**Hand-over after customer visit: two-jaw hydraulic power chuck**

The customer turns valve bodies, pipe fittings and small castings on CNC lathes. Three jaws can't hold these shapes. They need a self-centring two-jaw power chuck, worked by the hydraulic cylinder already behind each spindle. We expect to sell 600 a year.

**The work**
- Parts are 30 to 80 mm across. The users cut the gripping faces to suit each part.
- Bar up to 45 mm must pass through the middle.
- The jaws must open at least 6 mm on diameter.
- Grip at rest: at least 50 kN, both jaws together.
- At 3,000 rpm, half of that grip must remain. The spindles reach 4,500 rpm, and the chuck must stay safe there.
- Users bolt end stops to the chuck's face.

**The lathe**
- Spindle nose: ISO 702-1 A2-6. Some lathes already carry adapter plates with the nose's bolt pattern, a 170 mm register, 5 mm high, and a 107 mm opening, 3 mm deep. The chuck must fit those too.
- The cylinder pulls or pushes 23 kN over 18 mm and holds its pressure. Its draw tube ends in a male M60 x 2 thread, 15 mm long.
- The fitter must be able to set the draw tube connection from the front, with the chuck bolted on.
- Swing inside the guard is 260 mm, at any jaw setting. Overhang from the spindle face is 160 mm at most. Mass is 26 kg at most, and a hoist is at hand.
- Their stock of top jaws has 1.5 mm x 60° serrations, a 14 mm slot and two M12 bolts 25 mm apart.

**Conditions:** coolant, cast-iron chips, two shifts. Operators will grease it every shift.

**Price and making:** upper middle of the market. Grip and life come before cost, but it isn't a showpiece. We are a precision machine shop with hardening and grinding. There is no money for forging dies, and one fitter assembles each chuck.

# The design

**What the brief asks of the mechanism**

The cylinder gives 23 kN and the work needs 50 kN, so the chuck must multiply force by at least 2.2 after friction. Each jaw must move 3 mm within 18 mm of draw tube travel. The wedge has to sit round a 45 mm bar and inside the A2-6 bolt circle. The load cases are full pull on solid work, full pull with no work in the jaws, and the jaws' own outward pull at speed.

**Decisions**

1. **Body of 210 mm.** The 170 mm register sets the lower limit. A 250 mm body would weigh about 23 x (250/210)² = 33 kg, over the limit. Its jaws, set 12 mm outward, would also swing about 274 mm. At 210 mm the jaws swing 234 mm at their outermost setting.

2. **A sliding wedge, not levers.** Levers could give the ratio, but a lever end of 7.5 mm radius and 16 mm width, pressing 25 kN on a flat, sees about 2,800 MPa of contact pressure. That is too much for a sliding joint. A flat T-head in an inclined groove spreads the load. It also drives the jaws both ways, so no return spring is needed.

3. **Wedge at 13°, stroke 16 mm.** This moves each jaw 16 x tan 13° = 3.7 mm. At 9° even the full 18 mm gives only 2.9 mm. At 20°, with a friction of 0.09, the pull becomes 23 / tan(20° + 5.1°) = 49 kN before any loss in the guides, already short. At 13° the same sum gives 70 kN, or 35 kN a jaw.

4. **Long ribs against tipping.** The work pushes on the jaw about 75 mm in front of the wedge. That is 28.5 kN x 75 mm = 2.1 kN m, and the hook's rearward pull takes back about 0.2. The pressure on the 71 mm ribs fades toward their middle, so the loads at the two ends stand about 47 mm apart and average 1.9 / 0.047 = 40 kN. Their friction costs 0.09 x 80 = 7 kN, which leaves 28 to 29 kN a jaw. I estimate 57 kN for both, to be tested. The ribs are 60 mm across and up to 16 mm high, with 0.04 mm play.

5. **Plunger as large as the bolts allow.** Its bore is 114 mm. At the grinding relief, 3.0 mm of wall remains to the M12 holes. The plunger is 40 mm long, so the body's length adds up as 30 in front, 40 of plunger, 16 of stroke and 5 of recess: 91 mm.

6. **T-heads 30 mm wide on 10 mm necks.** The outer flank carries the grip on two strips 6.8 mm wide. The force square to it is 11.5 / (sin 13° + 0.09 cos 13°) = 37 kN. At the closed end, where about 250 mm² bears, that is about 150 MPa. The flank falls away 0.12 mm toward its root, so the load doesn't sit on the lip's front edge. The plunger's rim is eased 0.2 mm beside each groove, where the lips spring outward.

7. **A draw nut that turns in the plunger.** A thread cut in the plunger itself could only be set by turning the whole chuck on the tube, which the brief rules out. Instead a loose nut is trapped by its collar. With the top jaws and the cover off, a tube wrench turns it from the front. A sprung ball clicks into twelve dimples, 2/12 = 0.17 mm of tube travel apart. The collar bears on 302 mm² of the retaining ring, so 23 kN gives 76 MPa. Six M8 screws take 3.8 kN each.

8. **Separate back plate.** It carries the A2-6 taper and fits the same 170 mm recess as the customer's adapter plates, so one body suits both. It is also the plunger's rear stop.

9. **Soft top jaws, set by teeth.** The blanks are 95 x 35 x 35 mm, with about 36 mm of metal between the gripping end and the first bolt seat for boring. They shift 3 teeth inward or 8 outward. A line on the master jaw, read between two marks 3.7 mm apart, shows where in the stroke it grips. The T-slot under the blanks is 21.5 mm wide. At 23.5 mm the roots of its lips would reach an estimated 880 MPa with the top jaws set right out, more than the case bears. The narrower slot has walls of 6.7 mm instead of 5.7, and the T-nut pulls 2.25 mm from the root instead of 2.75. If the pull in the wall governs, that gives 880 x 5.7 / 6.7 = 750 MPa; if the lip's bending does, 880 x 2.25 / 2.75 = 720. The T-nut bears on 279 mm², so two bolts at 70 kN press about 500 MPa, which toughened steel bears.

10. **A cover with a sleeve.** The sleeve reaches 49.5 mm behind the face and stays at least 3.5 mm inside the plunger's bore, so it screens the wedge from chips in the bar hole. Fine dust can still pass the 0.2 mm gap round it.

11. **Grease from one nipple a jaw.** Drilled ways lead to closed grooves in the ribs, the jaw's sides and the hook. With the jaws open, holes in the plunger's lips pass grease on to its rim.

12. **Counterweights for top speed.** The 3,000 rpm target is reached without them on paper (see the check). To keep a third of the grip at 4,500 rpm, as is usual for chucks, they must take 26 - 2/3 x 25 = 9.3 kN off each jaw, since the test may show only the 50 kN asked for; their room beside the wedge has to be worked out, within the 2.8 kg left.

**Making 600 a year without dies**

- **Body:** 42CrMo4, from a bought pierced forging, toughened. Turn, mill, drill, harden the guides and bore, grind. The guides run straight through for a T-slot cutter, and the pockets have round ends.
- **Wedge plunger:** 20MnCr5, turned, grooves milled on an angle plate, case-hardened and ground. The grooves are open at both ends.
- **Master jaws:** 20MnCr5, milled, T-slot broached, case-hardened and ground. Round reliefs at the ribs' roots let the wheel run out.
- **Soft jaws:** C45, milled and left soft.
- **T-nuts:** 42CrMo4, milled and toughened.
- **Draw nut and cover:** C45, turned and blackened.
- **Retaining ring:** 42CrMo4, turned, with two milled flats.
- **Back plate:** 42CrMo4, turned, hardened, with taper and face ground in one holding.
- **Detent spring:** spring steel, coiled from 0.7 mm wire.
- **Bought:** all screws, the ball and the grease nipples.

**Assembly, by one fitter**

1. Plug the cross way of each master jaw, with thread locker.
2. Pass the jaws in through the rear bore and outward into their guides. Add the nipples.
3. Put the draw nut in the ring, then the ball, spring and set screw.
4. Screw nut and ring into the plunger.
5. Push both jaws about 9 mm inward from open and enter the plunger from the rear. Lead-ins on the hooks find the grooves, and the wedge drives the jaws out.
6. Fit the back plate and the cover.
7. Slide in the T-nuts and bolt on the soft jaws at equal radius.
8. Test stroke, grip and balance.

**Check against the brief**

| Target | Verdict |
|---|---|
| Work 30 to 80 mm | Met: for 30 mm, the blanks reach to 9 mm from the axis, which leaves metal to bore; for 80 mm, with the jaws set out, about 15 mm stays in front of the bolt seat |
| Bar 45 mm | Met: 52 mm at the narrowest |
| Opening 6 mm | Met: 7.4 mm on diameter |
| Grip 50 kN | To be tested: 57 kN estimated, with fresh grease |
| Half the grip at 3,000 rpm | To be tested: a 1.73 kg jaw set right out pulls about 11.5 kN, which leaves 60 % |
| Safe at 4,500 rpm | Not met: about a tenth of the grip stays, see below |
| End stops | Met: four M8 holes in the face |
| A2-6, adapter plates, M60 x 2, top jaws | Met: 106.375 mm taper and six M12 bolts on 133.4 mm; 170 x 5 mm recess, with the ring reaching 2 mm into the 3 mm deep opening; 15 mm of thread; 1.5 mm x 60° teeth, 14 mm slot, M12 bolts 25 mm apart |
| Cylinder stroke 18 mm | Met: 16 mm |
| Setting from the front | Met, with the top jaws and the cover off |
| Swing 260 mm | Met: 234 mm |
| Overhang 160 mm | Met: 140 mm |
| Mass 26 kg | Open: 23.2 kg before the counterweights, which may add 2.8 kg at most |
| Coolant, iron chips, two shifts | To be tested: there are no wipers |
| Price | Not costed: the cost of each chuck at 600 a year has to be worked out before release |

**Weak spots**

- At 4,500 rpm the outward pull reaches about 26 kN a jaw, nearly the whole grip. The hooks keep the jaws in, but the work could fly out, and this is no cutting speed. Until the counterweights are proven, the lathe's control must hold the spindle to 3,000 rpm.
- The plunger's groove ends reach an estimated 740 MPa with the jaws closed, against some 850 that the case bears for repeated load. Very slippery grease uses up that margin, so users should grip near mid-stroke. A broken lip would free the work, so the lathe's pressure must be set with a grip gauge, right after greasing, to no more than the estimated 57 kN, and a long run of clamping with the jaws closed must prove the lips before release.
- The roots of the master jaw's T-slot lips reach an estimated 750 MPa when the jaws clamp with the top jaws set right out, against the same 850, so they need a regular check for cracks. A second long run of clamping, with the top jaws set right out, must prove them before release.
- There are no wipers. With the jaws open, a 4.5 mm slot stands between the cover and each jaw, so grease and cleaning have to keep the wedge clear. Whether they can isn't shown yet: before release, the chuck must run for two shifts a day in coolant and cast-iron chips, and if chips reach the wedge, the cover needs wipers against the jaws.

I have yet to put the counterweights into the model that follows, and I won't release the chuck without them.

design.py (build123d, millimetres) builds the pieces and their assembly, and ends with product, the parts list, where each made piece names the folder of its shop programs. Its other words: bodies: what moves as one, the first standing still; joins: how the copies of a body hold; joints: a tree, each at 0 in the pose drawn; holds_by: the pair that keeps a setting, or hand, or load; stops: copies that meet at the end of a range; loops: pins that close a linkage; followers: pushed along until they touch; springs: their two ends; order: each copy with the way it comes from, and how far; show: about six seconds of the product at work; stands: false if it is held, hung or bolted down; mounted: what a wall, door or bench holds; along: threaded on before the wire is fixed; part_of: the larger machine; yearly: how many are made in a year; spec: the ratings, loads, sizes and flows of such a product.

FILE: design.py
"""Two-jaw through-hole wedge power chuck, 210 mm. In each machined piece z runs along the spindle toward the work, and x along the jaws."""
import math
from math import cos, radians, sin, sqrt, tan

from build123d import *


PITCH = {4: 0.7, 5: 0.8, 6: 1, 8: 1.25, 10: 1.5, 12: 1.75}  # ISO metric coarse
CORE = {4: 3.3, 5: 4.2, 6: 5.1, 8: 6.8, 10: 8.5, 12: 10.3}  # tap drills
EDGE, MOUTH, SEAT_CHAMFER = 0.5, 0.75, 1  # chamfers: edges, the mouths of holes, and edges that lie in a turned corner
PLAY = 0.04  # of the jaw guides, the plunger and the T-nuts' tongues, over both sides

# Body: z = 0 is its face
BODY_D, BODY_L, RIM_CHAMFER, REAR_CHAMFER = 210, 91, 3, 1.5
FACE_RINGS, FACE_RING_DEEP = (97, 164), 0.4
BOLT_CIRCLE, BOLT_ANGLES = 133.4, (60, 90, 120, 240, 270, 300)  # ISO 702-1 A2-6, M12
BOLT_HOLE, BOLT_SEAT, BOLT_SEAT_DEEP = 13, 20, 14
FIXTURE_M, FIXTURE_CIRCLE, FIXTURE_ANGLES = 8, 180, (60, 120, 240, 300)
FIXTURE_DEEP = 16
LIFT_M, LIFT_Z = 10, -42
LIFT_DEEP, LIFT_ANGLES = 18, (90, 270)  # the lower hole balances the upper one
RECESS_D, RECESS_DEEP = 170, 5  # H6, for the plate of an 8 in power chuck
BORE_D, BORE_Z, THROAT_D = 114, -30, 57
BORE_RELIEF_D, BORE_RELIEF_L = BORE_D + 0.4, 2  # the grinding wheel runs out here
GUIDE_W, WAY_W, WAY_TOP, WAY_BOTTOM, LIP_CHAMFER = 35, 63, -18, -34, 1
FLOOR_W, FLOOR_Z = 30, -37
POCKET_W, POCKET_REACH, POCKET_Z = 18, 80, -66  # room for the jaws' gussets

# Wedge
WEDGE, STROKE = 13, 16  # degrees to the axis, and the plunger's travel
GROOVE_X, GROOVE_T = 37, 9  # the T-groove's middle at the plunger's front, and its thickness
HEAD_W, NECK_W, NECK_SLOT, NECK_FILLET = 30, 10, 16.4, 3
MOUTH_L, MOUTH_W = HEAD_W - 1, 11  # chamfer round the groove's mouth
WEDGE_PLAY, HOOK_EASE = 0.06, 0.12  # the hook's outer flank falls away toward its root, so that it bears evenly under load
JAW_STROKE = STROKE * tan(radians(WEDGE))
MARK_X, MARK_L, MARK_DEEP = 62, 4, 0.3  # a line on the master jaw is read between two limit marks on the body

# Master jaw: x = 0 is its inner end, z = 0 the body's face
JAW_X, JAW_L = 32, 71  # its inner end from the axis when open, and its length
RIB_W, RIB_BEVEL, FOOT_W, FOOT_Z = 60, 15, 29, -35.5
RELIEF_D, RELIEF_SIDE, RELIEF_RIB = 3, 0.6, 0.4  # round grinding relief at the ribs' roots, and how deep it cuts each face
LEAD_L, LEAD_DEEP = 3, 0.6  # ramp that keeps the tipping load off the ribs' inner edge
STEP_L, STEP_Z = 6.5, -7  # passes under the cover
ROOM_L, ROOM_Z, ROOM_R = 30, BORE_Z + 0.5, 5.5  # clears the plunger's front
HOOK_Z, HOOK_LEAD, GUSSET_TIP, GUSSET_ROOT = -69, 1.5, 22, 42  # the lead-in finds the plunger's groove
RUNOUT_Z, RUNOUT_ANGLE, RUNOUT_R = -39, 30, 4.5  # undercut at the root of the hook's flank
TOOTH_PITCH, TOOTH_ANGLE, SLOT_W, JAW_BOLT_M, JAW_BOLT_PITCH = 1.5, 60, 14, 12, 25  # 8 in jaw, 1.5 x 60 serration
TOOTH_DEEP, CREST_Z = 1.05, 2.8
TEE_W, TEE_TOP, TEE_FLOOR, TEE_CHAMFER = 21.5, -6.5, -15.5, 4
TEE_FILLET = 0.75  # at the roots of the T-slot's lips, beside the T-nut's head
NIPPLE_M, NIPPLE_Z, NIPPLE_SEAT, NIPPLE_SUNK = 6, (WAY_TOP + WAY_BOTTOM) / 2, 15, 12
NIPPLE_THREAD, GREASE_END = 8, 31

# Greasing: every way from the nipple ends in a closed groove of a sliding face
GREASE_D, GREASE_W, GREASE_DEEP, GREASE_R = 2.5, 2, 0.5, 5  # outlets; grooves, and the radius that they run out with
CROSS_X, PLUG_M, PLUG_L, PLUG_THREAD = 44, 4, 4, 5.1  # cross way through both ribs, and its plugs
RIB_GREASE_Y, SIDE_GREASE_Z, GREASE_INNER, GREASE_UNDER, GREASE_OUTER = 23.5, -11, 12, 37, 60  # grooves of the guide, and their ends along the jaw
FEED_D, HOOK_GREASE_Y, HOOK_GREASE_Z, HOOK_GREASE_L = 3.5, (NECK_SLOT + HEAD_W) / 4, -53, 4  # slanted way to the hook, and the grooves of its flanks

# Soft jaw: x = 0 is its gripping end, z = 0 the crests of its teeth
SOFT_L, SOFT_W, SOFT_H, SOFT_SLOT_DEEP = 95, 35, 35, 4
SOFT_BOLTS, SOFT_SEAT = (46, 46 + JAW_BOLT_PITCH), 19
SOFT_SEAT_Z, SOFT_PLAIN, SOFT_PLAIN_DEEP = 13.5, 20, 1.5
SOFT_X = JAW_X + JAW_L + TOOTH_PITCH / 2 - SOFT_L
SOFT_Z = CREST_Z - 2 * TOOTH_DEEP + TOOTH_PITCH / 2 / tan(radians(TOOTH_ANGLE / 2))  # flank on flank
JAW_BOLT_L = 30  # ends 0.5 short of the T-nut's underside

# T-nut: z = 0 is its shoulders
TNUT_L, TNUT_W, TNUT_HEAD, TNUT_TONGUE, TNUT_CHAMFER = 46.5, 20, 8.5, 12, 3.5

# Plunger: z = 0 is its front
PLUNGER_D, PLUNGER_L = BORE_D - PLAY, BODY_L - RECESS_DEEP + BORE_Z - STROKE
PLUNGER_BORE, PLUNGER_CHAMFER, PLUNGER_FILLET, RING_Z, RING_THREAD = 56.4, 1, 0.8, -30, 15
EASE_ANGLE, EASE_DEEP, EASE_R = 45, 0.2, 8  # the rim is eased to each side of a groove, where the lips spring outward under load
RIM_GREASE_ANGLE, RIM_GREASE_W, RIM_GREASE_DEEP, RIM_GREASE_R = 15, 3, 1, 10  # grooves round the rim, fed from the hooks when the jaws are open

# Retaining ring and draw nut: z = 0 is where the nut's collar bears on the ring
RING_D, RING_T, RING_PLAY = 105, 12, 0.2
RING_M, RING_SCREW_L, RING_CIRCLE, RING_ANGLES = 8, 16, 86, (45, 90, 135, 225, 270, 315)
RING_HOLE, RING_SEAT, RING_SEAT_DEEP = 9, 14, 8.2
RING_FLATS = 77.6  # clear the hooks' ends
NUT_D, NUT_FRONT, COLLAR_D, COLLAR_T, COLLAR_PLAY, NUT_ROOM = 66, 10, 70, 4, 0.1, 0.4
DRAW_M, DRAW_PITCH, DRAW_L, DRAW_RELIEF_D, DRAW_RELIEF_L = 60, 2, 15, 60.5, 3  # M60 x 2 draw tube
WRENCH_W, WRENCH_DEEP = 9, 4.5
DIMPLES, DIMPLE_D, DIMPLE_SUNK, DRILL_POINT, DETENT_Z = 12, 3.5, 0.2, 118, -RING_T / 2
BALL_D, DETENT_M, DETENT_SCREW_L, DETENT_THREAD, DETENT_ANGLE = 5, 6, 6, 9, sum(RING_ANGLES[:2]) / 2
SPRING_D, SPRING_WIRE, SPRING_COILS, SPRING_FREE = 4.8, 0.7, 6, 13
DIMPLE_DEEP = DIMPLE_SUNK + DIMPLE_D / 2 / tan(radians(DRILL_POINT / 2))
BALL_X = NUT_D / 2 - DIMPLE_DEEP + BALL_D / 2 / sin(radians(DRILL_POINT / 2))
BALL_LIFT = (NUT_D + BALL_D) / 2 - BALL_X
SPRING_X = BALL_X + sqrt((BALL_D / 2) ** 2 - (SPRING_D / 2 - SPRING_WIRE) ** 2)
DETENT_SCREW_X = RING_D / 2 - EDGE
SPRING_L = DETENT_SCREW_X - DETENT_SCREW_L - SPRING_X

# Cover: z = 0 is its face
COVER_D, COVER_FLATS, THROUGH_D = 83, 68, 52
COVER_T, COVER_PLAY, SLEEVE_D, SLEEVE_L = 5, 0.1, 56, 49.5
COVER_M, COVER_CIRCLE, COVER_SEAT, COVER_SEAT_DEEP = 5, 70, 10.5, 3
COVER_HOLE, COVER_SCREW_L, COVER_THREAD = 5.5, 8, 7.5

# Back plate: z = 0 is the face that bears on the spindle
NOSE_D, NOSE_SLOPE, BUTTON_D, BUTTON_DEEP = 106.375, 1 / 8, 19.5, 9  # ISO 702-1 A2-6: 7 deg 7 min 30 s a side, 19.05 button
PLATE_D, PLATE_T, PLATE_ROOM_D, PLATE_ROOM_DEEP = RECESS_D - PLAY / 2, 17, 107, 2.5
PLATE_M, PLATE_SCREW_L, PLATE_THREAD, PLATE_CIRCLE, PLATE_ANGLES = 6, 20, 12, 150, (30, 150, 210, 330)
PLATE_HOLE, PLATE_SEAT, PLATE_SEAT_DEEP = 6.6, 11, 7

# Grease nipple, DIN 71412 A
GREASE_NIPPLE_D = 6  # thread, major diameter
GREASE_NIPPLE_DEEP = 5.5  # length of the thread
GREASE_NIPPLE_AF = 7  # hexagon, across flats
GREASE_NIPPLE_BODY = 3  # height of the hexagon
GREASE_NIPPLE_ANGLE = 0  # the head's lean from the thread's axis
GREASE_NIPPLE_Z = 3  # height at which the head's axis leaves the thread's
GREASE_NIPPLE_OUT = 0  # along the head's axis to its foot
GREASE_NIPPLE_HEAD = 6.5  # diameter of the head's bead, which the coupler grips


def around(circle, angles):
    return [(circle / 2 * cos(radians(a)), circle / 2 * sin(radians(a))) for a in angles]


def mirrored(half):
    return half + [(-u, v) for u, v in reversed(half)]


def flank_x(z, side):
    """Where the hook's inner (-1) or outer (+1) flank lies in the master jaw."""
    return GROOVE_X - JAW_X + (BORE_Z - z) * tan(radians(WEDGE)) + side * (GROOVE_T - WEDGE_PLAY) / 2 / cos(radians(WEDGE))


def flank(z, side, off=0):
    """The point (x, z) that stands so far off that flank."""
    return flank_x(z, side) + side * off * cos(radians(WEDGE)), z + side * off * sin(radians(WEDGE))


BOLTS, FIXTURES, COVER_SCREWS = around(BOLT_CIRCLE, BOLT_ANGLES), around(FIXTURE_CIRCLE, FIXTURE_ANGLES), around(COVER_CIRCLE, FIXTURE_ANGLES)
RING_SCREWS, PLATE_SCREWS, BUTTONS = around(RING_CIRCLE, RING_ANGLES), around(PLATE_CIRCLE, PLATE_ANGLES), around(BOLT_CIRCLE, (0, 180))
KNEE_Z = BORE_Z + flank_x(BORE_Z, -1) / tan(radians(WEDGE))  # where the inner flank leaves the jaw's end
RIB_CUT = (RIB_W - GUIDE_W) / 2 * tan(radians(RIB_BEVEL))
RIB_PLAN = [(0, RIB_W / 2), (JAW_L - RIB_CUT, RIB_W / 2), (JAW_L, GUIDE_W / 2), (JAW_L, -GUIDE_W / 2), (JAW_L - RIB_CUT, -RIB_W / 2), (0, -RIB_W / 2)]
T_SLOT = mirrored([(TEE_W / 2 - TEE_CHAMFER, TEE_FLOOR), (TEE_W / 2, TEE_FLOOR + TEE_CHAMFER), (TEE_W / 2, TEE_TOP), (SLOT_W / 2, TEE_TOP), (SLOT_W / 2, CREST_Z)])
RELIEF_Y, RELIEF_Z = (GUIDE_W - PLAY + RELIEF_D) / 2 - RELIEF_SIDE, WAY_TOP + (RELIEF_D - PLAY) / 2 - RELIEF_RIB
JAW_TEETH, SOFT_TEETH = round((JAW_L - STEP_L) / TOOTH_PITCH), round((SOFT_L - SOFT_PLAIN) / TOOTH_PITCH)
RIB_TOP, RIB_BOTTOM, JAW_SIDE = WAY_TOP - PLAY / 2, WAY_BOTTOM + PLAY / 2, (GUIDE_W - PLAY) / 2
RUNOUT_X = flank_x(RUNOUT_Z, 1) - (ROOM_Z - RUNOUT_Z) / tan(radians(RUNOUT_ANGLE))
TIP = [flank(HOOK_Z + HOOK_LEAD, -1), (flank_x(HOOK_Z + HOOK_LEAD, -1) + HOOK_LEAD, HOOK_Z)]
LAND = [flank(RUNOUT_Z, 1, -HOOK_EASE), flank(HOOK_Z + HOOK_LEAD, 1)]
EAR_END = (LAND[1][0] - 4 * HOOK_LEAD, LAND[1][1] - 4 * HOOK_LEAD)
GREASE_OFF = GREASE_R - GREASE_DEEP
GREASE_GROOVES = [  # their middle along y, and the centres (x, z) of their ends, with the metal to the right
    (RIB_GREASE_Y, [(x, RIB_TOP + GREASE_OFF) for x in (GREASE_INNER, GREASE_OUTER)]),
    (RIB_GREASE_Y, [(x, RIB_BOTTOM - GREASE_OFF) for x in (GREASE_OUTER, GREASE_UNDER)]),
    (HOOK_GREASE_Y, [flank(HOOK_GREASE_Z + s * HOOK_GREASE_L / 2, 1, GREASE_OFF) for s in (1, -1)])]
FEED_X, FEED_Z = flank(HOOK_GREASE_Z, 1, WEDGE_PLAY - GROOVE_T)  # on the inner flank
GREASE_HOLES = [((FEED_X, 0, FEED_Z), (1, 0, 1), FEED_D, (NIPPLE_Z - FEED_Z) * sqrt(2))] + [hole for s in (1, -1) for hole in (  # mouth, way, diameter, depth
    ((CROSS_X, s * RIB_GREASE_Y, RIB_TOP), (0, 0, -1), GREASE_D, RIB_TOP - RIB_BOTTOM),
    ((CROSS_X, s * JAW_SIDE, SIDE_GREASE_Z), (0, -s, -1), GREASE_D, (SIDE_GREASE_Z - NIPPLE_Z) * sqrt(2)),
    ((FEED_X, s * HOOK_GREASE_Y, FEED_Z), (1, 0, tan(radians(WEDGE))), GREASE_D, GROOVE_T))]
FEED_REACH = HOOK_GREASE_Y + GREASE_W
RIM_GREASE_Z = HOOK_GREASE_Z - BORE_Z
LIP_X = JAW_X + flank_x(HOOK_GREASE_Z, 1)
GROOVE_PLANE = Plane(origin=(GROOVE_X, 0, 0), x_dir=(cos(radians(WEDGE)), 0, sin(radians(WEDGE))), z_dir=(-sin(radians(WEDGE)), 0, cos(radians(WEDGE))))


def tapped(m, deep):
    """A countersunk blind thread, with the tap drill's hole three pitches deeper."""
    CounterSinkHole(m / 2, m / 2 + EDGE, deep, 90)
    Hole(CORE[m] / 2, deep + 3 * PITCH[m])


def serration(start, teeth, crest, way):
    """The vees of a 1.5 x 60 serration, from one half vee to the other."""
    half = TOOTH_DEEP * tan(radians(TOOTH_ANGLE / 2))
    with BuildSketch(Plane.XZ) as vees:
        with Locations(*[(start + k * TOOTH_PITCH, crest) for k in range(teeth + 1)]):
            Polygon((-half, 0), (0, way * TOOTH_DEEP), (half, 0), align=None)
    return vees.sketch


def make_body():
    r, floor = BODY_D / 2, RECESS_DEEP - BODY_L
    with BuildPart() as body:
        with BuildSketch(Plane.XZ):
            Polygon((COVER_D / 2, 0), (r - RIM_CHAMFER, 0), (r, -RIM_CHAMFER), (r, REAR_CHAMFER - BODY_L), (r - REAR_CHAMFER, -BODY_L),
                    (RECESS_D / 2 + EDGE, -BODY_L), (RECESS_D / 2, EDGE - BODY_L), (RECESS_D / 2, floor), (BORE_D / 2 + EDGE, floor), (BORE_D / 2, floor + EDGE),
                    (BORE_D / 2, BORE_Z - BORE_RELIEF_L), (BORE_RELIEF_D / 2, BORE_Z - BORE_RELIEF_L), (BORE_RELIEF_D / 2, BORE_Z),
                    (THROAT_D / 2, BORE_Z), (THROAT_D / 2, -COVER_T - EDGE), (THROAT_D / 2 + EDGE, -COVER_T), (COVER_D / 2, -COVER_T), align=None)
            with Locations(*[(d / 2, 0) for d in FACE_RINGS]):
                RegularPolygon(FACE_RING_DEEP, 4, mode=Mode.SUBTRACT)
        revolve(axis=Axis.Z)
        with BuildSketch(Plane.YZ):  # both jaw guides
            Polygon(*mirrored([(FLOOR_W / 2, FLOOR_Z), (FLOOR_W / 2, WAY_BOTTOM), (WAY_W / 2, WAY_BOTTOM), (WAY_W / 2, WAY_TOP), (GUIDE_W / 2 + LIP_CHAMFER, WAY_TOP),
                               (GUIDE_W / 2, WAY_TOP + LIP_CHAMFER), (GUIDE_W / 2, -EDGE), (GUIDE_W / 2 + EDGE, 0)]), align=None)
        extrude(amount=r, both=True, mode=Mode.SUBTRACT)
        with BuildSketch(Plane.XY.offset(POCKET_Z)):
            SlotOverall(2 * POCKET_REACH, POCKET_W)
        extrude(amount=FLOOR_Z - POCKET_Z, mode=Mode.SUBTRACT)
        with Locations(*BOLTS):
            CounterSinkHole(BOLT_SEAT / 2, BOLT_SEAT / 2 + MOUTH, BOLT_SEAT_DEEP, 90)
            Hole(BOLT_HOLE / 2)
        with Locations(*FIXTURES):
            tapped(FIXTURE_M, FIXTURE_DEEP)
        with Locations(Plane.XY.offset(-COVER_T)), Locations(*COVER_SCREWS):
            tapped(COVER_M, COVER_THREAD)
        with Locations(*[Plane((x, y, floor), z_dir=(0, 0, -1)) for x, y in PLATE_SCREWS]):
            tapped(PLATE_M, PLATE_THREAD)
        with Locations(*[Plane((x, y, LIFT_Z), z_dir=(x, y, 0)) for x, y in around(BODY_D, LIFT_ANGLES)]):
            tapped(LIFT_M, LIFT_DEEP)
        with BuildSketch(Plane.XZ.offset(GUIDE_W / 2)):  # limit marks: open and closed
            with Locations(*[(closed - JAW_X - MARK_X, 0) for closed in (0, JAW_STROKE)]):
                RegularPolygon(MARK_DEEP, 4)
        extrude(amount=MARK_L, mode=Mode.SUBTRACT)
    return body.part


def make_master_jaw():
    with BuildPart() as hollow:  # beside the neck, for a lip of the plunger
        with BuildSketch(Plane.XZ.offset(NECK_W / 2)) as outline:
            Polygon((EAR_END[0], -BODY_L), (JAW_L, -BODY_L), (JAW_L, FOOT_Z), (ROOM_L, FOOT_Z), (ROOM_L, ROOM_Z), (RUNOUT_X, ROOM_Z), *LAND, EAR_END, align=None)
            for corner, r in (((ROOM_L, ROOM_Z), ROOM_R), ((RUNOUT_X, ROOM_Z), RUNOUT_R), (LAND[0], NECK_FILLET)):
                fillet(outline.vertices().sort_by_distance(corner)[0], r)
        extrude(amount=RIB_W)
        fillet(hollow.edges().group_by(Axis.Y)[-1], NECK_FILLET)
    with BuildPart() as jaw:
        with BuildSketch(Plane.YZ) as section:
            Polygon(*mirrored([(FOOT_W / 2, FOOT_Z), (FOOT_W / 2, RIB_BOTTOM), (RIB_W / 2, RIB_BOTTOM), (RIB_W / 2, RIB_TOP), (JAW_SIDE, RIB_TOP), (JAW_SIDE, CREST_Z)]), align=None)
            with Locations((RELIEF_Y, RELIEF_Z), (-RELIEF_Y, RELIEF_Z)):
                Circle(RELIEF_D / 2, mode=Mode.SUBTRACT)
            Polygon(*T_SLOT, align=None, mode=Mode.SUBTRACT)
            fillet([section.vertices().sort_by_distance((s * TEE_W / 2, TEE_TOP))[0] for s in (1, -1)], TEE_FILLET)
        extrude(amount=JAW_L)
        with BuildSketch():  # the ribs' ends follow the rim
            Polygon(*RIB_PLAN, align=None)
        extrude(amount=BODY_L, both=True, mode=Mode.INTERSECT)
        with BuildSketch(Plane.XZ):  # room for the plunger and the cover
            Polygon((0, KNEE_Z), (0, FOOT_Z), (ROOM_L / 2, FOOT_Z), (ROOM_L / 2, ROOM_Z), flank(ROOM_Z, -1), align=None)
            with Locations((0, STEP_Z)):
                Rectangle(STEP_L, CREST_Z - STEP_Z, align=Align.MIN)
        extrude(amount=RIB_W, both=True, mode=Mode.SUBTRACT)
        with BuildSketch(Plane.XZ):  # T-head
            Polygon(flank(ROOM_Z, -1), *TIP, (GUSSET_TIP, HOOK_Z), (GUSSET_TIP, ROOM_Z), align=None)
        extrude(amount=HEAD_W / 2, both=True)
        with BuildSketch(Plane.XZ) as neck:  # neck and gusset
            Polygon(flank(ROOM_Z, -1), *TIP, (GUSSET_TIP, HOOK_Z), (GUSSET_ROOT, FOOT_Z), (JAW_L, FOOT_Z), (JAW_L, ROOM_Z), align=None)
            fillet(neck.vertices().sort_by_distance((GUSSET_ROOT, FOOT_Z, 0))[0], ROOM_R)
        extrude(amount=NECK_W / 2 + NECK_FILLET, both=True)
        add([hollow.part, hollow.part.mirror(Plane.XZ)], mode=Mode.SUBTRACT)
        extrude(serration(STEP_L, JAW_TEETH, CREST_Z, -1), amount=GUIDE_W, both=True, mode=Mode.SUBTRACT)
        with BuildSketch(Plane.XY.offset(CREST_Z)):  # stroke line
            with Locations((MARK_X, JAW_SIDE)):
                RegularPolygon(MARK_DEEP, 4)
        extrude(amount=-MARK_L, mode=Mode.SUBTRACT)
        with Locations(Plane.YZ.offset(JAW_L)), Locations((0, NIPPLE_Z)):
            CounterSinkHole(NIPPLE_SEAT / 2, NIPPLE_SEAT / 2 + EDGE, NIPPLE_SUNK, 90)
            Hole(NIPPLE_M / 2, NIPPLE_SUNK + NIPPLE_THREAD)
            Hole(CORE[NIPPLE_M] / 2, JAW_L - GREASE_END)
        for way in (1, -1):
            with BuildSketch(Plane.XZ.offset(way * RELIEF_Y)):  # ramp
                Polygon((0, RIB_TOP - LEAD_DEEP), (LEAD_L, RIB_TOP), (0, RIB_TOP), align=None)
            extrude(amount=way * RIB_W, mode=Mode.SUBTRACT)
            for y, (a, b) in GREASE_GROOVES:
                with BuildSketch(Plane.XZ.offset(way * y)):
                    SlotCenterPoint((Vector(a) + Vector(b)) / 2, b, 2 * GREASE_R)
                extrude(amount=GREASE_W / 2, both=True, mode=Mode.SUBTRACT)
            with BuildSketch(Plane.XZ.offset(way * JAW_SIDE)):
                SlotCenterPoint(((GREASE_INNER + GREASE_OUTER) / 2, SIDE_GREASE_Z), (GREASE_OUTER, SIDE_GREASE_Z), GREASE_W)
            extrude(amount=-way * GREASE_DEEP, mode=Mode.SUBTRACT)
            with Locations(Plane((CROSS_X, way * RIB_W / 2, NIPPLE_Z), z_dir=(0, way, 0))):
                CounterSinkHole(PLUG_M / 2, PLUG_M / 2 + EDGE, PLUG_THREAD, 90)
                Hole(CORE[PLUG_M] / 2, RIB_W / 2)
        with BuildSketch(Plane.XZ):  # groove across the inner flank, which joins the feed to the holes through both ears
            with Locations(flank(FEED_Z, -1, GREASE_OFF)):
                Circle(GREASE_R)
        extrude(amount=FEED_REACH, both=True, mode=Mode.SUBTRACT)
        for mouth, way, d, deep in GREASE_HOLES:
            with Locations(Plane(mouth, z_dir=-Vector(way))):
                Hole(d / 2, deep)
    return jaw.part


def make_soft_jaw():
    with BuildPart() as jaw:
        Box(SOFT_L, SOFT_W, SOFT_H, align=(Align.MIN, Align.CENTER, Align.MIN))
        chamfer(jaw.edges().filter_by(Axis.Z), EDGE)
        chamfer(jaw.edges().group_by(Axis.Z)[-1], EDGE)
        Box(SOFT_L, SLOT_W, SOFT_SLOT_DEEP, align=(Align.MIN, Align.CENTER, Align.MIN), mode=Mode.SUBTRACT)
        Box(SOFT_PLAIN, SOFT_W, SOFT_PLAIN_DEEP, align=(Align.MIN, Align.CENTER, Align.MIN), mode=Mode.SUBTRACT)
        extrude(serration(SOFT_PLAIN, SOFT_TEETH, 0, 1), amount=SOFT_W, both=True, mode=Mode.SUBTRACT)
        with Locations(*[(x, 0, SOFT_H) for x in SOFT_BOLTS]):
            CounterSinkHole(SOFT_SEAT / 2, SOFT_SEAT / 2 + MOUTH, SOFT_H - SOFT_SEAT_Z, 90)
            Hole(BOLT_HOLE / 2)
    return jaw.part


def make_t_nut():
    tongue = (SLOT_W - PLAY) / 2
    with BuildPart() as nut:
        with BuildSketch(Plane.YZ):
            Polygon(*mirrored([(TNUT_W / 2 - TNUT_CHAMFER, -TNUT_HEAD), (TNUT_W / 2, TNUT_CHAMFER - TNUT_HEAD), (TNUT_W / 2, 0), (tongue, 0), (tongue, TNUT_TONGUE)]), align=None)
        extrude(amount=TNUT_L / 2, both=True)
        with GridLocations(JAW_BOLT_PITCH, 0, 2, 1):
            Hole(JAW_BOLT_M / 2)
    return nut.part


def make_plunger():
    r, c = PLUNGER_D / 2, PLUNGER_CHAMFER
    seat, collar, nut = (RING_D + RING_PLAY) / 2, (COLLAR_D + NUT_ROOM) / 2, (NUT_D + NUT_ROOM) / 2
    collar_z, nut_z = RING_Z + COLLAR_T + COLLAR_PLAY, RING_Z + NUT_FRONT + NUT_ROOM
    with BuildPart() as plunger:
        with BuildSketch(Plane.XZ) as section:
            Polygon((PLUNGER_BORE / 2 + EDGE, 0), (r - c, 0), (r, -c), (r, c - PLUNGER_L), (r - c, -PLUNGER_L), (seat + EDGE, -PLUNGER_L), (seat, EDGE - PLUNGER_L), (seat, RING_Z),
                    (collar, RING_Z), (collar, collar_z), (nut + EDGE, collar_z), (nut, collar_z + EDGE), (nut, nut_z), (PLUNGER_BORE / 2, nut_z), (PLUNGER_BORE / 2, -EDGE), align=None)
            fillet([section.vertices().sort_by_distance(corner)[0] for corner in ((seat, RING_Z), (collar, collar_z), (nut, nut_z))], PLUNGER_FILLET)
        revolve(axis=Axis.Z)
        for turn in (0, 180):
            with BuildSketch(Plane(Rot(0, 0, turn) * GROOVE_PLANE.location)):  # T-groove, round-ended to spread the stress under the lips
                SlotCenterToCenter(HEAD_W, GROOVE_T, rotation=90)
                Rectangle(r, NECK_SLOT, align=(Align.MIN, Align.CENTER))
            extrude(amount=BODY_L, both=True, mode=Mode.SUBTRACT)
            with BuildSketch():  # its chamfered mouth
                with Locations(*around(2 * GROOVE_X, [turn])):
                    SlotCenterToCenter(MOUTH_L, MOUTH_W, rotation=90)
            extrude(amount=-GROOVE_T / 2, taper=45, mode=Mode.SUBTRACT)
            with BuildSketch():
                SlotArc(Edge.make_circle(r - EASE_DEEP + EASE_R, start_angle=-EASE_ANGLE, end_angle=EASE_ANGLE), 2 * EASE_R, rotation=turn)
            extrude(amount=-PLUNGER_L, mode=Mode.SUBTRACT)
            with BuildSketch(Plane.XY.offset(RIM_GREASE_Z)):
                SlotArc(Edge.make_circle(r - RIM_GREASE_DEEP + RIM_GREASE_R, start_angle=RIM_GREASE_ANGLE, end_angle=180 - RIM_GREASE_ANGLE), 2 * RIM_GREASE_R, rotation=turn)
            extrude(amount=RIM_GREASE_W / 2, both=True, mode=Mode.SUBTRACT)
        with Locations(*[Plane((s * r, y, RIM_GREASE_Z), z_dir=(s, 0, 0)) for s in (1, -1) for y in (HOOK_GREASE_Y, -HOOK_GREASE_Y)]):
            Hole(GREASE_D / 2, r - LIP_X + GREASE_D)
        with Locations(*[Plane((x, y, RING_Z), z_dir=(0, 0, -1)) for x, y in RING_SCREWS]):
            tapped(RING_M, RING_THREAD)
    return plunger.part


def make_ring():
    with BuildPart() as ring:
        with BuildSketch():
            Circle(RING_D / 2)
            Circle((NUT_D + RING_PLAY) / 2, mode=Mode.SUBTRACT)
        extrude(amount=-RING_T)
        for edges, size in zip(ring.edges().filter_by(GeomType.CIRCLE).group_by(SortBy.RADIUS), (EDGE, SEAT_CHAMFER)):
            chamfer(edges, size)
        Box(RING_FLATS, RING_D + 1, 2 * RING_T, mode=Mode.INTERSECT)
        with Locations(*[Plane((x, y, -RING_T), z_dir=(0, 0, -1)) for x, y in RING_SCREWS]):
            CounterBoreHole(RING_HOLE / 2, RING_SEAT / 2, RING_SEAT_DEEP)
        with Locations(*[Plane((x, y, DETENT_Z), z_dir=(x, y, 0)) for x, y in around(RING_D, [DETENT_ANGLE])]):
            Hole(DETENT_M / 2, DETENT_THREAD)
            Hole(CORE[DETENT_M] / 2, RING_D / 2)
    return ring.part


def make_draw_nut():
    r, run_out = NUT_D / 2, DRAW_L - RING_T
    with BuildPart() as nut:
        with BuildSketch(Plane.XZ):
            Polygon((THROUGH_D / 2 + EDGE, NUT_FRONT), (r - EDGE, NUT_FRONT), (r, NUT_FRONT - EDGE), (r, COLLAR_T), (COLLAR_D / 2 - EDGE, COLLAR_T), (COLLAR_D / 2, COLLAR_T - EDGE), (COLLAR_D / 2, 0), (r, 0),
                    (r, EDGE - RING_T), (r - EDGE, -RING_T), (DRAW_M / 2 + EDGE, -RING_T), (DRAW_M / 2, EDGE - RING_T), (DRAW_M / 2, run_out), (DRAW_RELIEF_D / 2, run_out),
                    (DRAW_RELIEF_D / 2, run_out + DRAW_RELIEF_L), (THROUGH_D / 2, run_out + DRAW_RELIEF_L), (THROUGH_D / 2, NUT_FRONT - EDGE), align=None)
        revolve(axis=Axis.Z)
        with BuildSketch(Plane.XY.offset(NUT_FRONT)):  # for the tube wrench
            Rectangle(COLLAR_D, WRENCH_W)
            Rectangle(WRENCH_W, COLLAR_D)
        extrude(amount=-WRENCH_DEEP, mode=Mode.SUBTRACT)
        with Locations((0, 0, DETENT_Z)), PolarLocations(r - DIMPLE_SUNK, DIMPLES), Locations(Rot(0, -90, 0)):
            Cone(DIMPLE_D / 2, 0, DIMPLE_DEEP - DIMPLE_SUNK, align=(Align.CENTER, Align.CENTER, Align.MIN), mode=Mode.SUBTRACT)
            Cylinder(DIMPLE_D / 2, DIMPLE_SUNK, align=(Align.CENTER, Align.CENTER, Align.MAX), mode=Mode.SUBTRACT)
    return nut.part


def make_cover():
    r = (COVER_D - COVER_PLAY) / 2
    with BuildPart() as cover:
        with BuildSketch(Plane.XZ):
            Polygon((THROUGH_D / 2 + EDGE, 0), (r, 0), (r, SEAT_CHAMFER - COVER_T), (r - SEAT_CHAMFER, -COVER_T), (SLEEVE_D / 2, -COVER_T), (SLEEVE_D / 2, EDGE - SLEEVE_L), (SLEEVE_D / 2 - EDGE, -SLEEVE_L),
                    (THROUGH_D / 2 + EDGE, -SLEEVE_L), (THROUGH_D / 2, EDGE - SLEEVE_L), (THROUGH_D / 2, -EDGE), align=None)
        revolve(axis=Axis.Z)
        Box(COVER_FLATS, COVER_D, 2 * SLEEVE_L, mode=Mode.INTERSECT)
        with Locations(*COVER_SCREWS):
            CounterBoreHole(COVER_HOLE / 2, COVER_SEAT / 2, COVER_SEAT_DEEP)
    return cover.part


def make_back_plate():
    r, taper = PLATE_D / 2, PLATE_T - PLATE_ROOM_DEEP
    with BuildPart() as plate:
        with BuildSketch(Plane.XZ):
            Polygon((NOSE_D / 2 + MOUTH, 0), (r - MOUTH, 0), (r, MOUTH), (r, PLATE_T - MOUTH), (r - MOUTH, PLATE_T), (PLATE_ROOM_D / 2, PLATE_T), (PLATE_ROOM_D / 2, taper),
                    (NOSE_D / 2 - taper * NOSE_SLOPE, taper), (NOSE_D / 2 - MOUTH * NOSE_SLOPE, MOUTH), align=None)
        revolve(axis=Axis.Z)
        with Locations(*BOLTS):
            Hole(BOLT_HOLE / 2)
        with Locations(*BUTTONS):  # either pocket takes the drive button, and the other balances it
            Hole(BUTTON_D / 2, BUTTON_DEEP)
        with Locations(*[Plane((x, y, 0), z_dir=(0, 0, -1)) for x, y in PLATE_SCREWS]):
            CounterBoreHole(PLATE_HOLE / 2, PLATE_SEAT / 2, PLATE_SEAT_DEEP)
    return plate.part


def make_spring():
    with BuildPart() as spring:
        with BuildSketch():
            Circle(SPRING_D / 2)
            Circle(SPRING_D / 2 - SPRING_WIRE, mode=Mode.SUBTRACT)
        extrude(amount=SPRING_L)
    return spring.part


def make_ball():
    with BuildPart() as ball:
        Sphere(BALL_D / 2)
    return ball.part


def make_cap_screw(m, length):
    """ISO 4762, class 12.9"""
    head, key = {6: (10, 5), 8: (13, 6), 12: (18, 10)}[m]
    with BuildPart() as screw:
        Cylinder(head / 2, m, align=(Align.CENTER, Align.CENTER, Align.MIN))
        chamfer(screw.edges().sort_by(Axis.Z)[-1], m / 10)
        Cylinder(m / 2, length, align=(Align.CENTER, Align.CENTER, Align.MAX))
        chamfer(screw.edges().sort_by(Axis.Z)[0], 0.6)
        with BuildSketch(Plane.XY.offset(m)):
            RegularPolygon(key / 2, 6, major_radius=False)
        extrude(amount=-0.55 * m, mode=Mode.SUBTRACT)
    return screw.part


def make_button_screw():
    """ISO 7380 M5"""
    with BuildPart() as screw:
        with BuildSketch(Plane.XZ):
            with BuildLine():
                Polyline((1.9, 2.75), (0, 2.75), (0, -COVER_SCREW_L), (1.9, -COVER_SCREW_L), (COVER_M / 2, 0.6 - COVER_SCREW_L), (COVER_M / 2, 0), (4.75, 0), (4.75, 0.4))
                RadiusArc((1.9, 2.75), (4.75, 0.4), 5.5)
            make_face()
        revolve(axis=Axis.Z)
        with BuildSketch(Plane.XY.offset(2.75)):
            RegularPolygon(1.5, 6, major_radius=False)
        extrude(amount=-1.7, mode=Mode.SUBTRACT)
    return screw.part


def make_set_screw(m, length):
    """ISO 4026"""
    with BuildPart() as screw:
        Cylinder(m / 2, length, align=(Align.CENTER, Align.CENTER, Align.MAX))
        chamfer(screw.edges().sort_by(Axis.Z)[0], m / 10)
        with BuildSketch():
            RegularPolygon(m / 4, 6, major_radius=False)
        extrude(amount=-0.39 * m, mode=Mode.SUBTRACT)
    return screw.part


def make_grease_nipple_nipple():
    lean = math.radians(GREASE_NIPPLE_ANGLE)
    along = (math.sin(lean), 0, math.cos(lean))
    with BuildPart() as nipple:
        Cylinder(GREASE_NIPPLE_D / 2, GREASE_NIPPLE_DEEP, align=(Align.CENTER, Align.CENTER, Align.MAX))
        chamfer(nipple.edges().group_by(Axis.Z)[0], 0.6)
        with BuildSketch():
            RegularPolygon(GREASE_NIPPLE_AF / 2, 6, major_radius=False, rotation=30)  # a flat faces +x
        extrude(amount=GREASE_NIPPLE_BODY)
        with BuildSketch(Plane(origin=(0, 0, GREASE_NIPPLE_Z), x_dir=(along[2], 0, -along[0]), z_dir=(0, -1, 0))):  # half the head
            f = GREASE_NIPPLE_OUT
            Polygon((0, 0), (3, 0), (3, f), (2.45, f + 1.4), (2.45, f + 2.8), (GREASE_NIPPLE_HEAD / 2, f + 3.8), (GREASE_NIPPLE_HEAD / 2, f + 4.9), (1.6, f + 7.5), (0, f + 7.5), align=None)
        revolve(axis=Axis((0, 0, GREASE_NIPPLE_Z), along))
        with Locations(Plane(origin=(0, 0, GREASE_NIPPLE_Z), x_dir=(along[2], 0, -along[0]), z_dir=along).offset(GREASE_NIPPLE_OUT + 7.5)):
            Cylinder(1, 1, mode=Mode.SUBTRACT)
            with Locations((0, 0, -0.9)):
                Sphere(0.9)  # the ball that closes it
        with Locations((0, 0, -GREASE_NIPPLE_DEEP)):
            Cylinder(1.25, GREASE_NIPPLE_DEEP + GREASE_NIPPLE_Z, align=(Align.CENTER, Align.CENTER, Align.MIN), mode=Mode.SUBTRACT)
    return nipple.part


CHUCK = Location(Plane.YZ.shift_origin((0, 0, BODY_D / 2)))
SIDES = [CHUCK, CHUCK * Rot(0, 0, 180)]
RING = CHUCK * Pos(0, 0, BORE_Z + RING_Z)
NUT = RING * Rot(0, 0, DETENT_ANGLE)
DETENT = NUT * Pos(0, 0, DETENT_Z) * Rot(0, 90, 0)
PLATE = CHUCK * Pos(0, 0, RECESS_DEEP - BODY_L - PLATE_T)

if __name__ == "__main__":
    master_jaw, soft_jaw, t_nut, nipple, cover_screw = make_master_jaw(), make_soft_jaw(), make_t_nut(), make_grease_nipple_nipple(), make_button_screw()
    jaw_bolt, ring_screw, plate_screw = make_cap_screw(JAW_BOLT_M, JAW_BOLT_L), make_cap_screw(RING_M, RING_SCREW_L), make_cap_screw(PLATE_M, PLATE_SCREW_L)
    plug = make_set_screw(PLUG_M, PLUG_L)
    assembly = Compound(children=[
        CHUCK * make_body(),  # Body-1
        *[side * Pos(JAW_X, 0, 0) * master_jaw for side in SIDES],  # Master jaw
        *[side * Pos(JAW_X + JAW_L - NIPPLE_SUNK, 0, NIPPLE_Z) * Rot(0, 90, 0) * nipple for side in SIDES],  # Grease nipple
        *[side * Pos(JAW_X + CROSS_X, s * RIB_W / 2, NIPPLE_Z) * Rot(-90 * s, 0, 0) * plug for side in SIDES for s in (1, -1)],  # Grease plug
        *[side * Pos(SOFT_X + sum(SOFT_BOLTS) / 2, 0, TEE_TOP) * t_nut for side in SIDES],  # T-nut
        *[side * Pos(SOFT_X, 0, SOFT_Z) * soft_jaw for side in SIDES],  # Soft jaw
        *[side * Pos(SOFT_X + x, 0, SOFT_Z + SOFT_SEAT_Z) * jaw_bolt for side in SIDES for x in SOFT_BOLTS],  # Jaw bolt
        CHUCK * Pos(0, 0, BORE_Z) * make_plunger(),  # Wedge plunger-1
        NUT * make_draw_nut(),  # Draw nut-1
        RING * make_ring(),  # Retaining ring-1
        *[RING * Pos(x, y, RING_SEAT_DEEP - RING_T) * Rot(180, 0, 0) * ring_screw for x, y in RING_SCREWS],  # Ring screw
        DETENT * Pos(0, 0, BALL_X) * make_ball(),  # Detent ball-1
        DETENT * Pos(0, 0, SPRING_X) * make_spring(),  # Detent spring-1
        DETENT * Pos(0, 0, DETENT_SCREW_X) * make_set_screw(DETENT_M, DETENT_SCREW_L),  # Detent screw-1
        CHUCK * make_cover(),  # Cover-1
        *[CHUCK * Pos(x, y, -COVER_SEAT_DEEP) * cover_screw for x, y in COVER_SCREWS],  # Cover screw
        PLATE * make_back_plate(),  # Back plate-1
        *[PLATE * Pos(x, y, PLATE_SEAT_DEEP) * Rot(180, 0, 0) * plate_screw for x, y in PLATE_SCREWS],  # Plate screw
    ])


def at(place, x=0, y=0, z=0):
    return list((place * Pos(x, y, z)).position)


def copies(piece, count):
    return [f"{piece}-{n + 1}" for n in range(count)]


def pair(piece, jaw):
    return copies(piece, 2 * jaw)[-2:]


FRONT, REAR = [1, 0, 0], [-1, 0, 0]
OUTWARD = [0, *around(2, [DETENT_ANGLE])[0]]  # along the detent
JAWS = [(1, "far jaw", CHUCK, 1), (2, "near jaw", SIDES[1], -1)]  # copy, name, place, and outward along y
GRIP, PULL = 57300, 23200  # newtons: both jaws together, at rest and with molybdenum grease (friction 0.09), and the draw tube

product = {
    "name": "Two-jaw through-hole wedge power chuck, 210 mm, A2-6",
    "yearly": 600,
    "part_of": "CNC lathe",
    "stands": False,
    "mounted": ["Back plate-1"],  # six M12 bolts, fitted at the lathe and not drawn, clamp the body through this plate to the spindle
    "pieces": {
        "Body": {"folder": "body", "material": "alloy steel 42CrMo4", "finish": "polished steel"},
        "Master jaw": {"folder": "master_jaw", "material": "case-hardening steel 20MnCr5", "finish": "steel"},
        "Soft jaw": {"folder": "soft_jaw", "material": "steel C45", "finish": "steel"},  # left soft, for the user to bore to the work
        "T-nut": {"folder": "t_nut", "material": "alloy steel 42CrMo4", "finish": "blackened steel"},
        "Wedge plunger": {"folder": "plunger", "material": "case-hardening steel 20MnCr5", "finish": "steel"},
        "Draw nut": {"folder": "draw_nut", "material": "steel C45", "finish": "blackened steel"},
        "Retaining ring": {"folder": "ring", "material": "alloy steel 42CrMo4", "finish": "blackened steel"},
        "Cover": {"folder": "cover", "material": "steel C45", "finish": "blackened steel"},
        "Back plate": {"folder": "back_plate", "material": "alloy steel 42CrMo4", "finish": "steel"},
        "Detent spring": {"folder": "spring", "material": "spring steel", "finish": "steel"},
        "Detent ball": {"bought": f"BALL {BALL_D}"},
        "Detent screw": {"bought": f"ISO4026 M{DETENT_M}x{DETENT_SCREW_L}", "finish": "blackened steel"},
        "Grease plug": {"bought": f"ISO4026 M{PLUG_M}x{PLUG_L}", "finish": "blackened steel"},
        "Jaw bolt": {"bought": f"ISO4762 M{JAW_BOLT_M}x{JAW_BOLT_L}", "finish": "blackened steel"},
        "Ring screw": {"bought": f"ISO4762 M{RING_M}x{RING_SCREW_L}", "finish": "blackened steel"},
        "Plate screw": {"bought": f"ISO4762 M{PLATE_M}x{PLATE_SCREW_L}", "finish": "blackened steel"},
        "Cover screw": {"bought": f"ISO7380 M{COVER_M}x{COVER_SCREW_L}", "finish": "blackened steel"},
        "Grease nipple": {"bought": "grease nipple M6, DIN 71412 A, straight", "material": "zinc steel", "finish": "zinc steel", "grams": 3.1,
                          "threads": [{"male": True, "d": NIPPLE_M, "pitch": PITCH[NIPPLE_M], "from": [0, 0, -GREASE_NIPPLE_DEEP], "to": [0, 0, 0]}]},
    },
    "bodies": {
        "frame": ["Body-1"],
        "plunger": ["Wedge plunger-1", "Retaining ring-1", "Detent screw-1", "Detent spring-1", *copies("Ring screw", len(RING_SCREWS))],
        "draw nut": ["Draw nut-1"],
        "ball": ["Detent ball-1"],
        # With its bolts slack, a soft jaw and its T-nut can also be set 3 teeth inward to 8 outward
        **{name: [f"Master jaw-{n}", f"Grease nipple-{n}", *pair("Grease plug", n), f"T-nut-{n}", f"Soft jaw-{n}", *pair("Jaw bolt", n)] for n, name, _, _ in JAWS},
    },
    # Thread-locking compound, since these screws are not tightened onto anything; it also seals the plugs
    "joins": [["Detent screw-1", "Retaining ring-1", "glue"], *[[plug, f"Master jaw-{n}", "glue"] for n, *_ in JAWS for plug in pair("Grease plug", n)]],
    "joints": [
        # The lathe's cylinder moves and holds the plunger, through a draw tube that is not drawn
        {"name": "draw", "type": "slide", "on": "frame", "moves": "plunger", "at": at(CHUCK, z=BORE_Z), "axis": REAR, "range": [0, STROKE], "holds_by": "load"},
        *[{"name": name, "type": "slide", "on": "frame", "moves": name, "at": at(side, JAW_X + JAW_L / 2, 0, NIPPLE_Z), "axis": [0, -out, 0], "range": [0, JAW_STROKE]} for _, name, side, out in JAWS],
        # On the lathe this turn also screws the nut along the draw tube, 2 mm a turn
        {"name": "set stroke", "type": "hinge", "on": "plunger", "moves": "draw nut", "at": at(RING), "axis": FRONT, "holds_by": ["Detent ball-1", "Draw nut-1"]},
        {"name": "detent", "type": "slide", "on": "plunger", "moves": "ball", "at": at(DETENT, z=BALL_X), "axis": OUTWARD, "range": [0, BALL_LIFT]},
    ],
    "stops": [{"joint": "draw", "at": 0, "between": ["Wedge plunger-1", "Body-1"]}, {"joint": "draw", "at": STROKE, "between": ["Wedge plunger-1", "Back plate-1"]}],
    "loops": [{"type": "slot", "between": ["plunger", name], "at": at(side * Pos(0, 0, BORE_Z) * GROOVE_PLANE.location, z=-24), "axis": [0, 0, 1],
               "along": [-cos(radians(WEDGE)), out * sin(radians(WEDGE)), 0]} for _, name, side, out in JAWS],
    "followers": [{"joint": "detent", "between": ["Detent ball-1", "Draw nut-1"], "toward": -1}],
    "springs": [{"copy": "Detent spring-1", "from": ["ball", at(DETENT, z=SPRING_X)], "to": ["plunger", at(DETENT, z=SPRING_X + SPRING_L)]}],
    "order": [
        {"put": ["Body-1"]},
        *[{"group": name, "steps": [{"put": [f"Master jaw-{n}"]}, *[{"put": [plug], "from": [0, 0, s * out], "travel": 10} for plug, s in zip(pair("Grease plug", n), (1, -1))]]} for n, name, _, out in JAWS],
        *[{"put": [f"@{name}"], "path": [[0, -out * (2 * JAW_X - 1), 0], [-110, 0, 0]]} for _, name, _, out in JAWS],  # in through the bore, then outward
        *[{"put": [f"Grease nipple-{n}"], "from": [0, out, 0], "travel": 25} for n, _, _, out in JAWS],
        {"group": "nut", "steps": [
            {"put": ["Retaining ring-1"]},
            {"put": ["Draw nut-1"], "from": FRONT, "travel": 20},
            *[{"put": [copy], "from": OUTWARD, "travel": 30} for copy in ("Detent ball-1", "Detent spring-1", "Detent screw-1")]]},
        {"group": "plunger", "steps": [
            {"put": ["Wedge plunger-1"]},
            {"put": ["@nut"], "from": REAR, "travel": 30},
            {"put": copies("Ring screw", len(RING_SCREWS)), "from": REAR, "travel": 30}]},
        {"put": ["@plunger"], "from": REAR, "travel": 70},  # the hooks enter with both jaws pushed 9 in (their lead-ins forgive 2 each way), and the wedge drives them out again
        {"put": ["Back plate-1"], "from": REAR, "travel": 20},
        {"put": copies("Plate screw", len(PLATE_SCREWS)), "from": REAR, "travel": 30},
        {"put": ["Cover-1"], "from": FRONT, "travel": 55},
        {"put": copies("Cover screw", len(COVER_SCREWS)), "from": FRONT, "travel": 20},
        *[{"put": [f"T-nut-{n}"], "from": [0, out, 0], "travel": 65} for n, _, _, out in JAWS],
        {"put": copies("Soft jaw", 2), "from": FRONT, "travel": 20},
        {"put": copies("Jaw bolt", 4), "from": FRONT, "travel": 60},
    ],
    "show": [{"move": {"draw": to}, "seconds": 1.5} for to in (STROKE, 0, STROKE, 0)],
    "spec": {
        "size": [BODY_L - RECESS_DEEP + PLATE_T + SOFT_Z + SOFT_H, BODY_D, BODY_D],
        "grams": 23200,  # with the back plate
        "mates": [["Back plate-1", "A2-6 chuck"], ["Body-1", "power chuck 8 in"], ["Master jaw-1", "jaw 8 in"], ["Draw nut-1", f"M{DRAW_M}x{DRAW_PITCH}"]],
        "work": [{"drive": "draw", "by": "fluid", "out": name, "travel": 3.7, "newtons": GRIP / 2, "rated": PULL} for _, name, _, _ in JAWS],
        "loads": [{"on": "Draw nut-1", "newtons": PULL, "way": REAR},
                  *[{"on": f"Soft jaw-{n}", "newtons": GRIP / 2, "way": [0, out, 0], "at": at(side, SOFT_X, 0, SOFT_Z + SOFT_H / 2)} for n, _, side, out in JAWS]],
    },
}
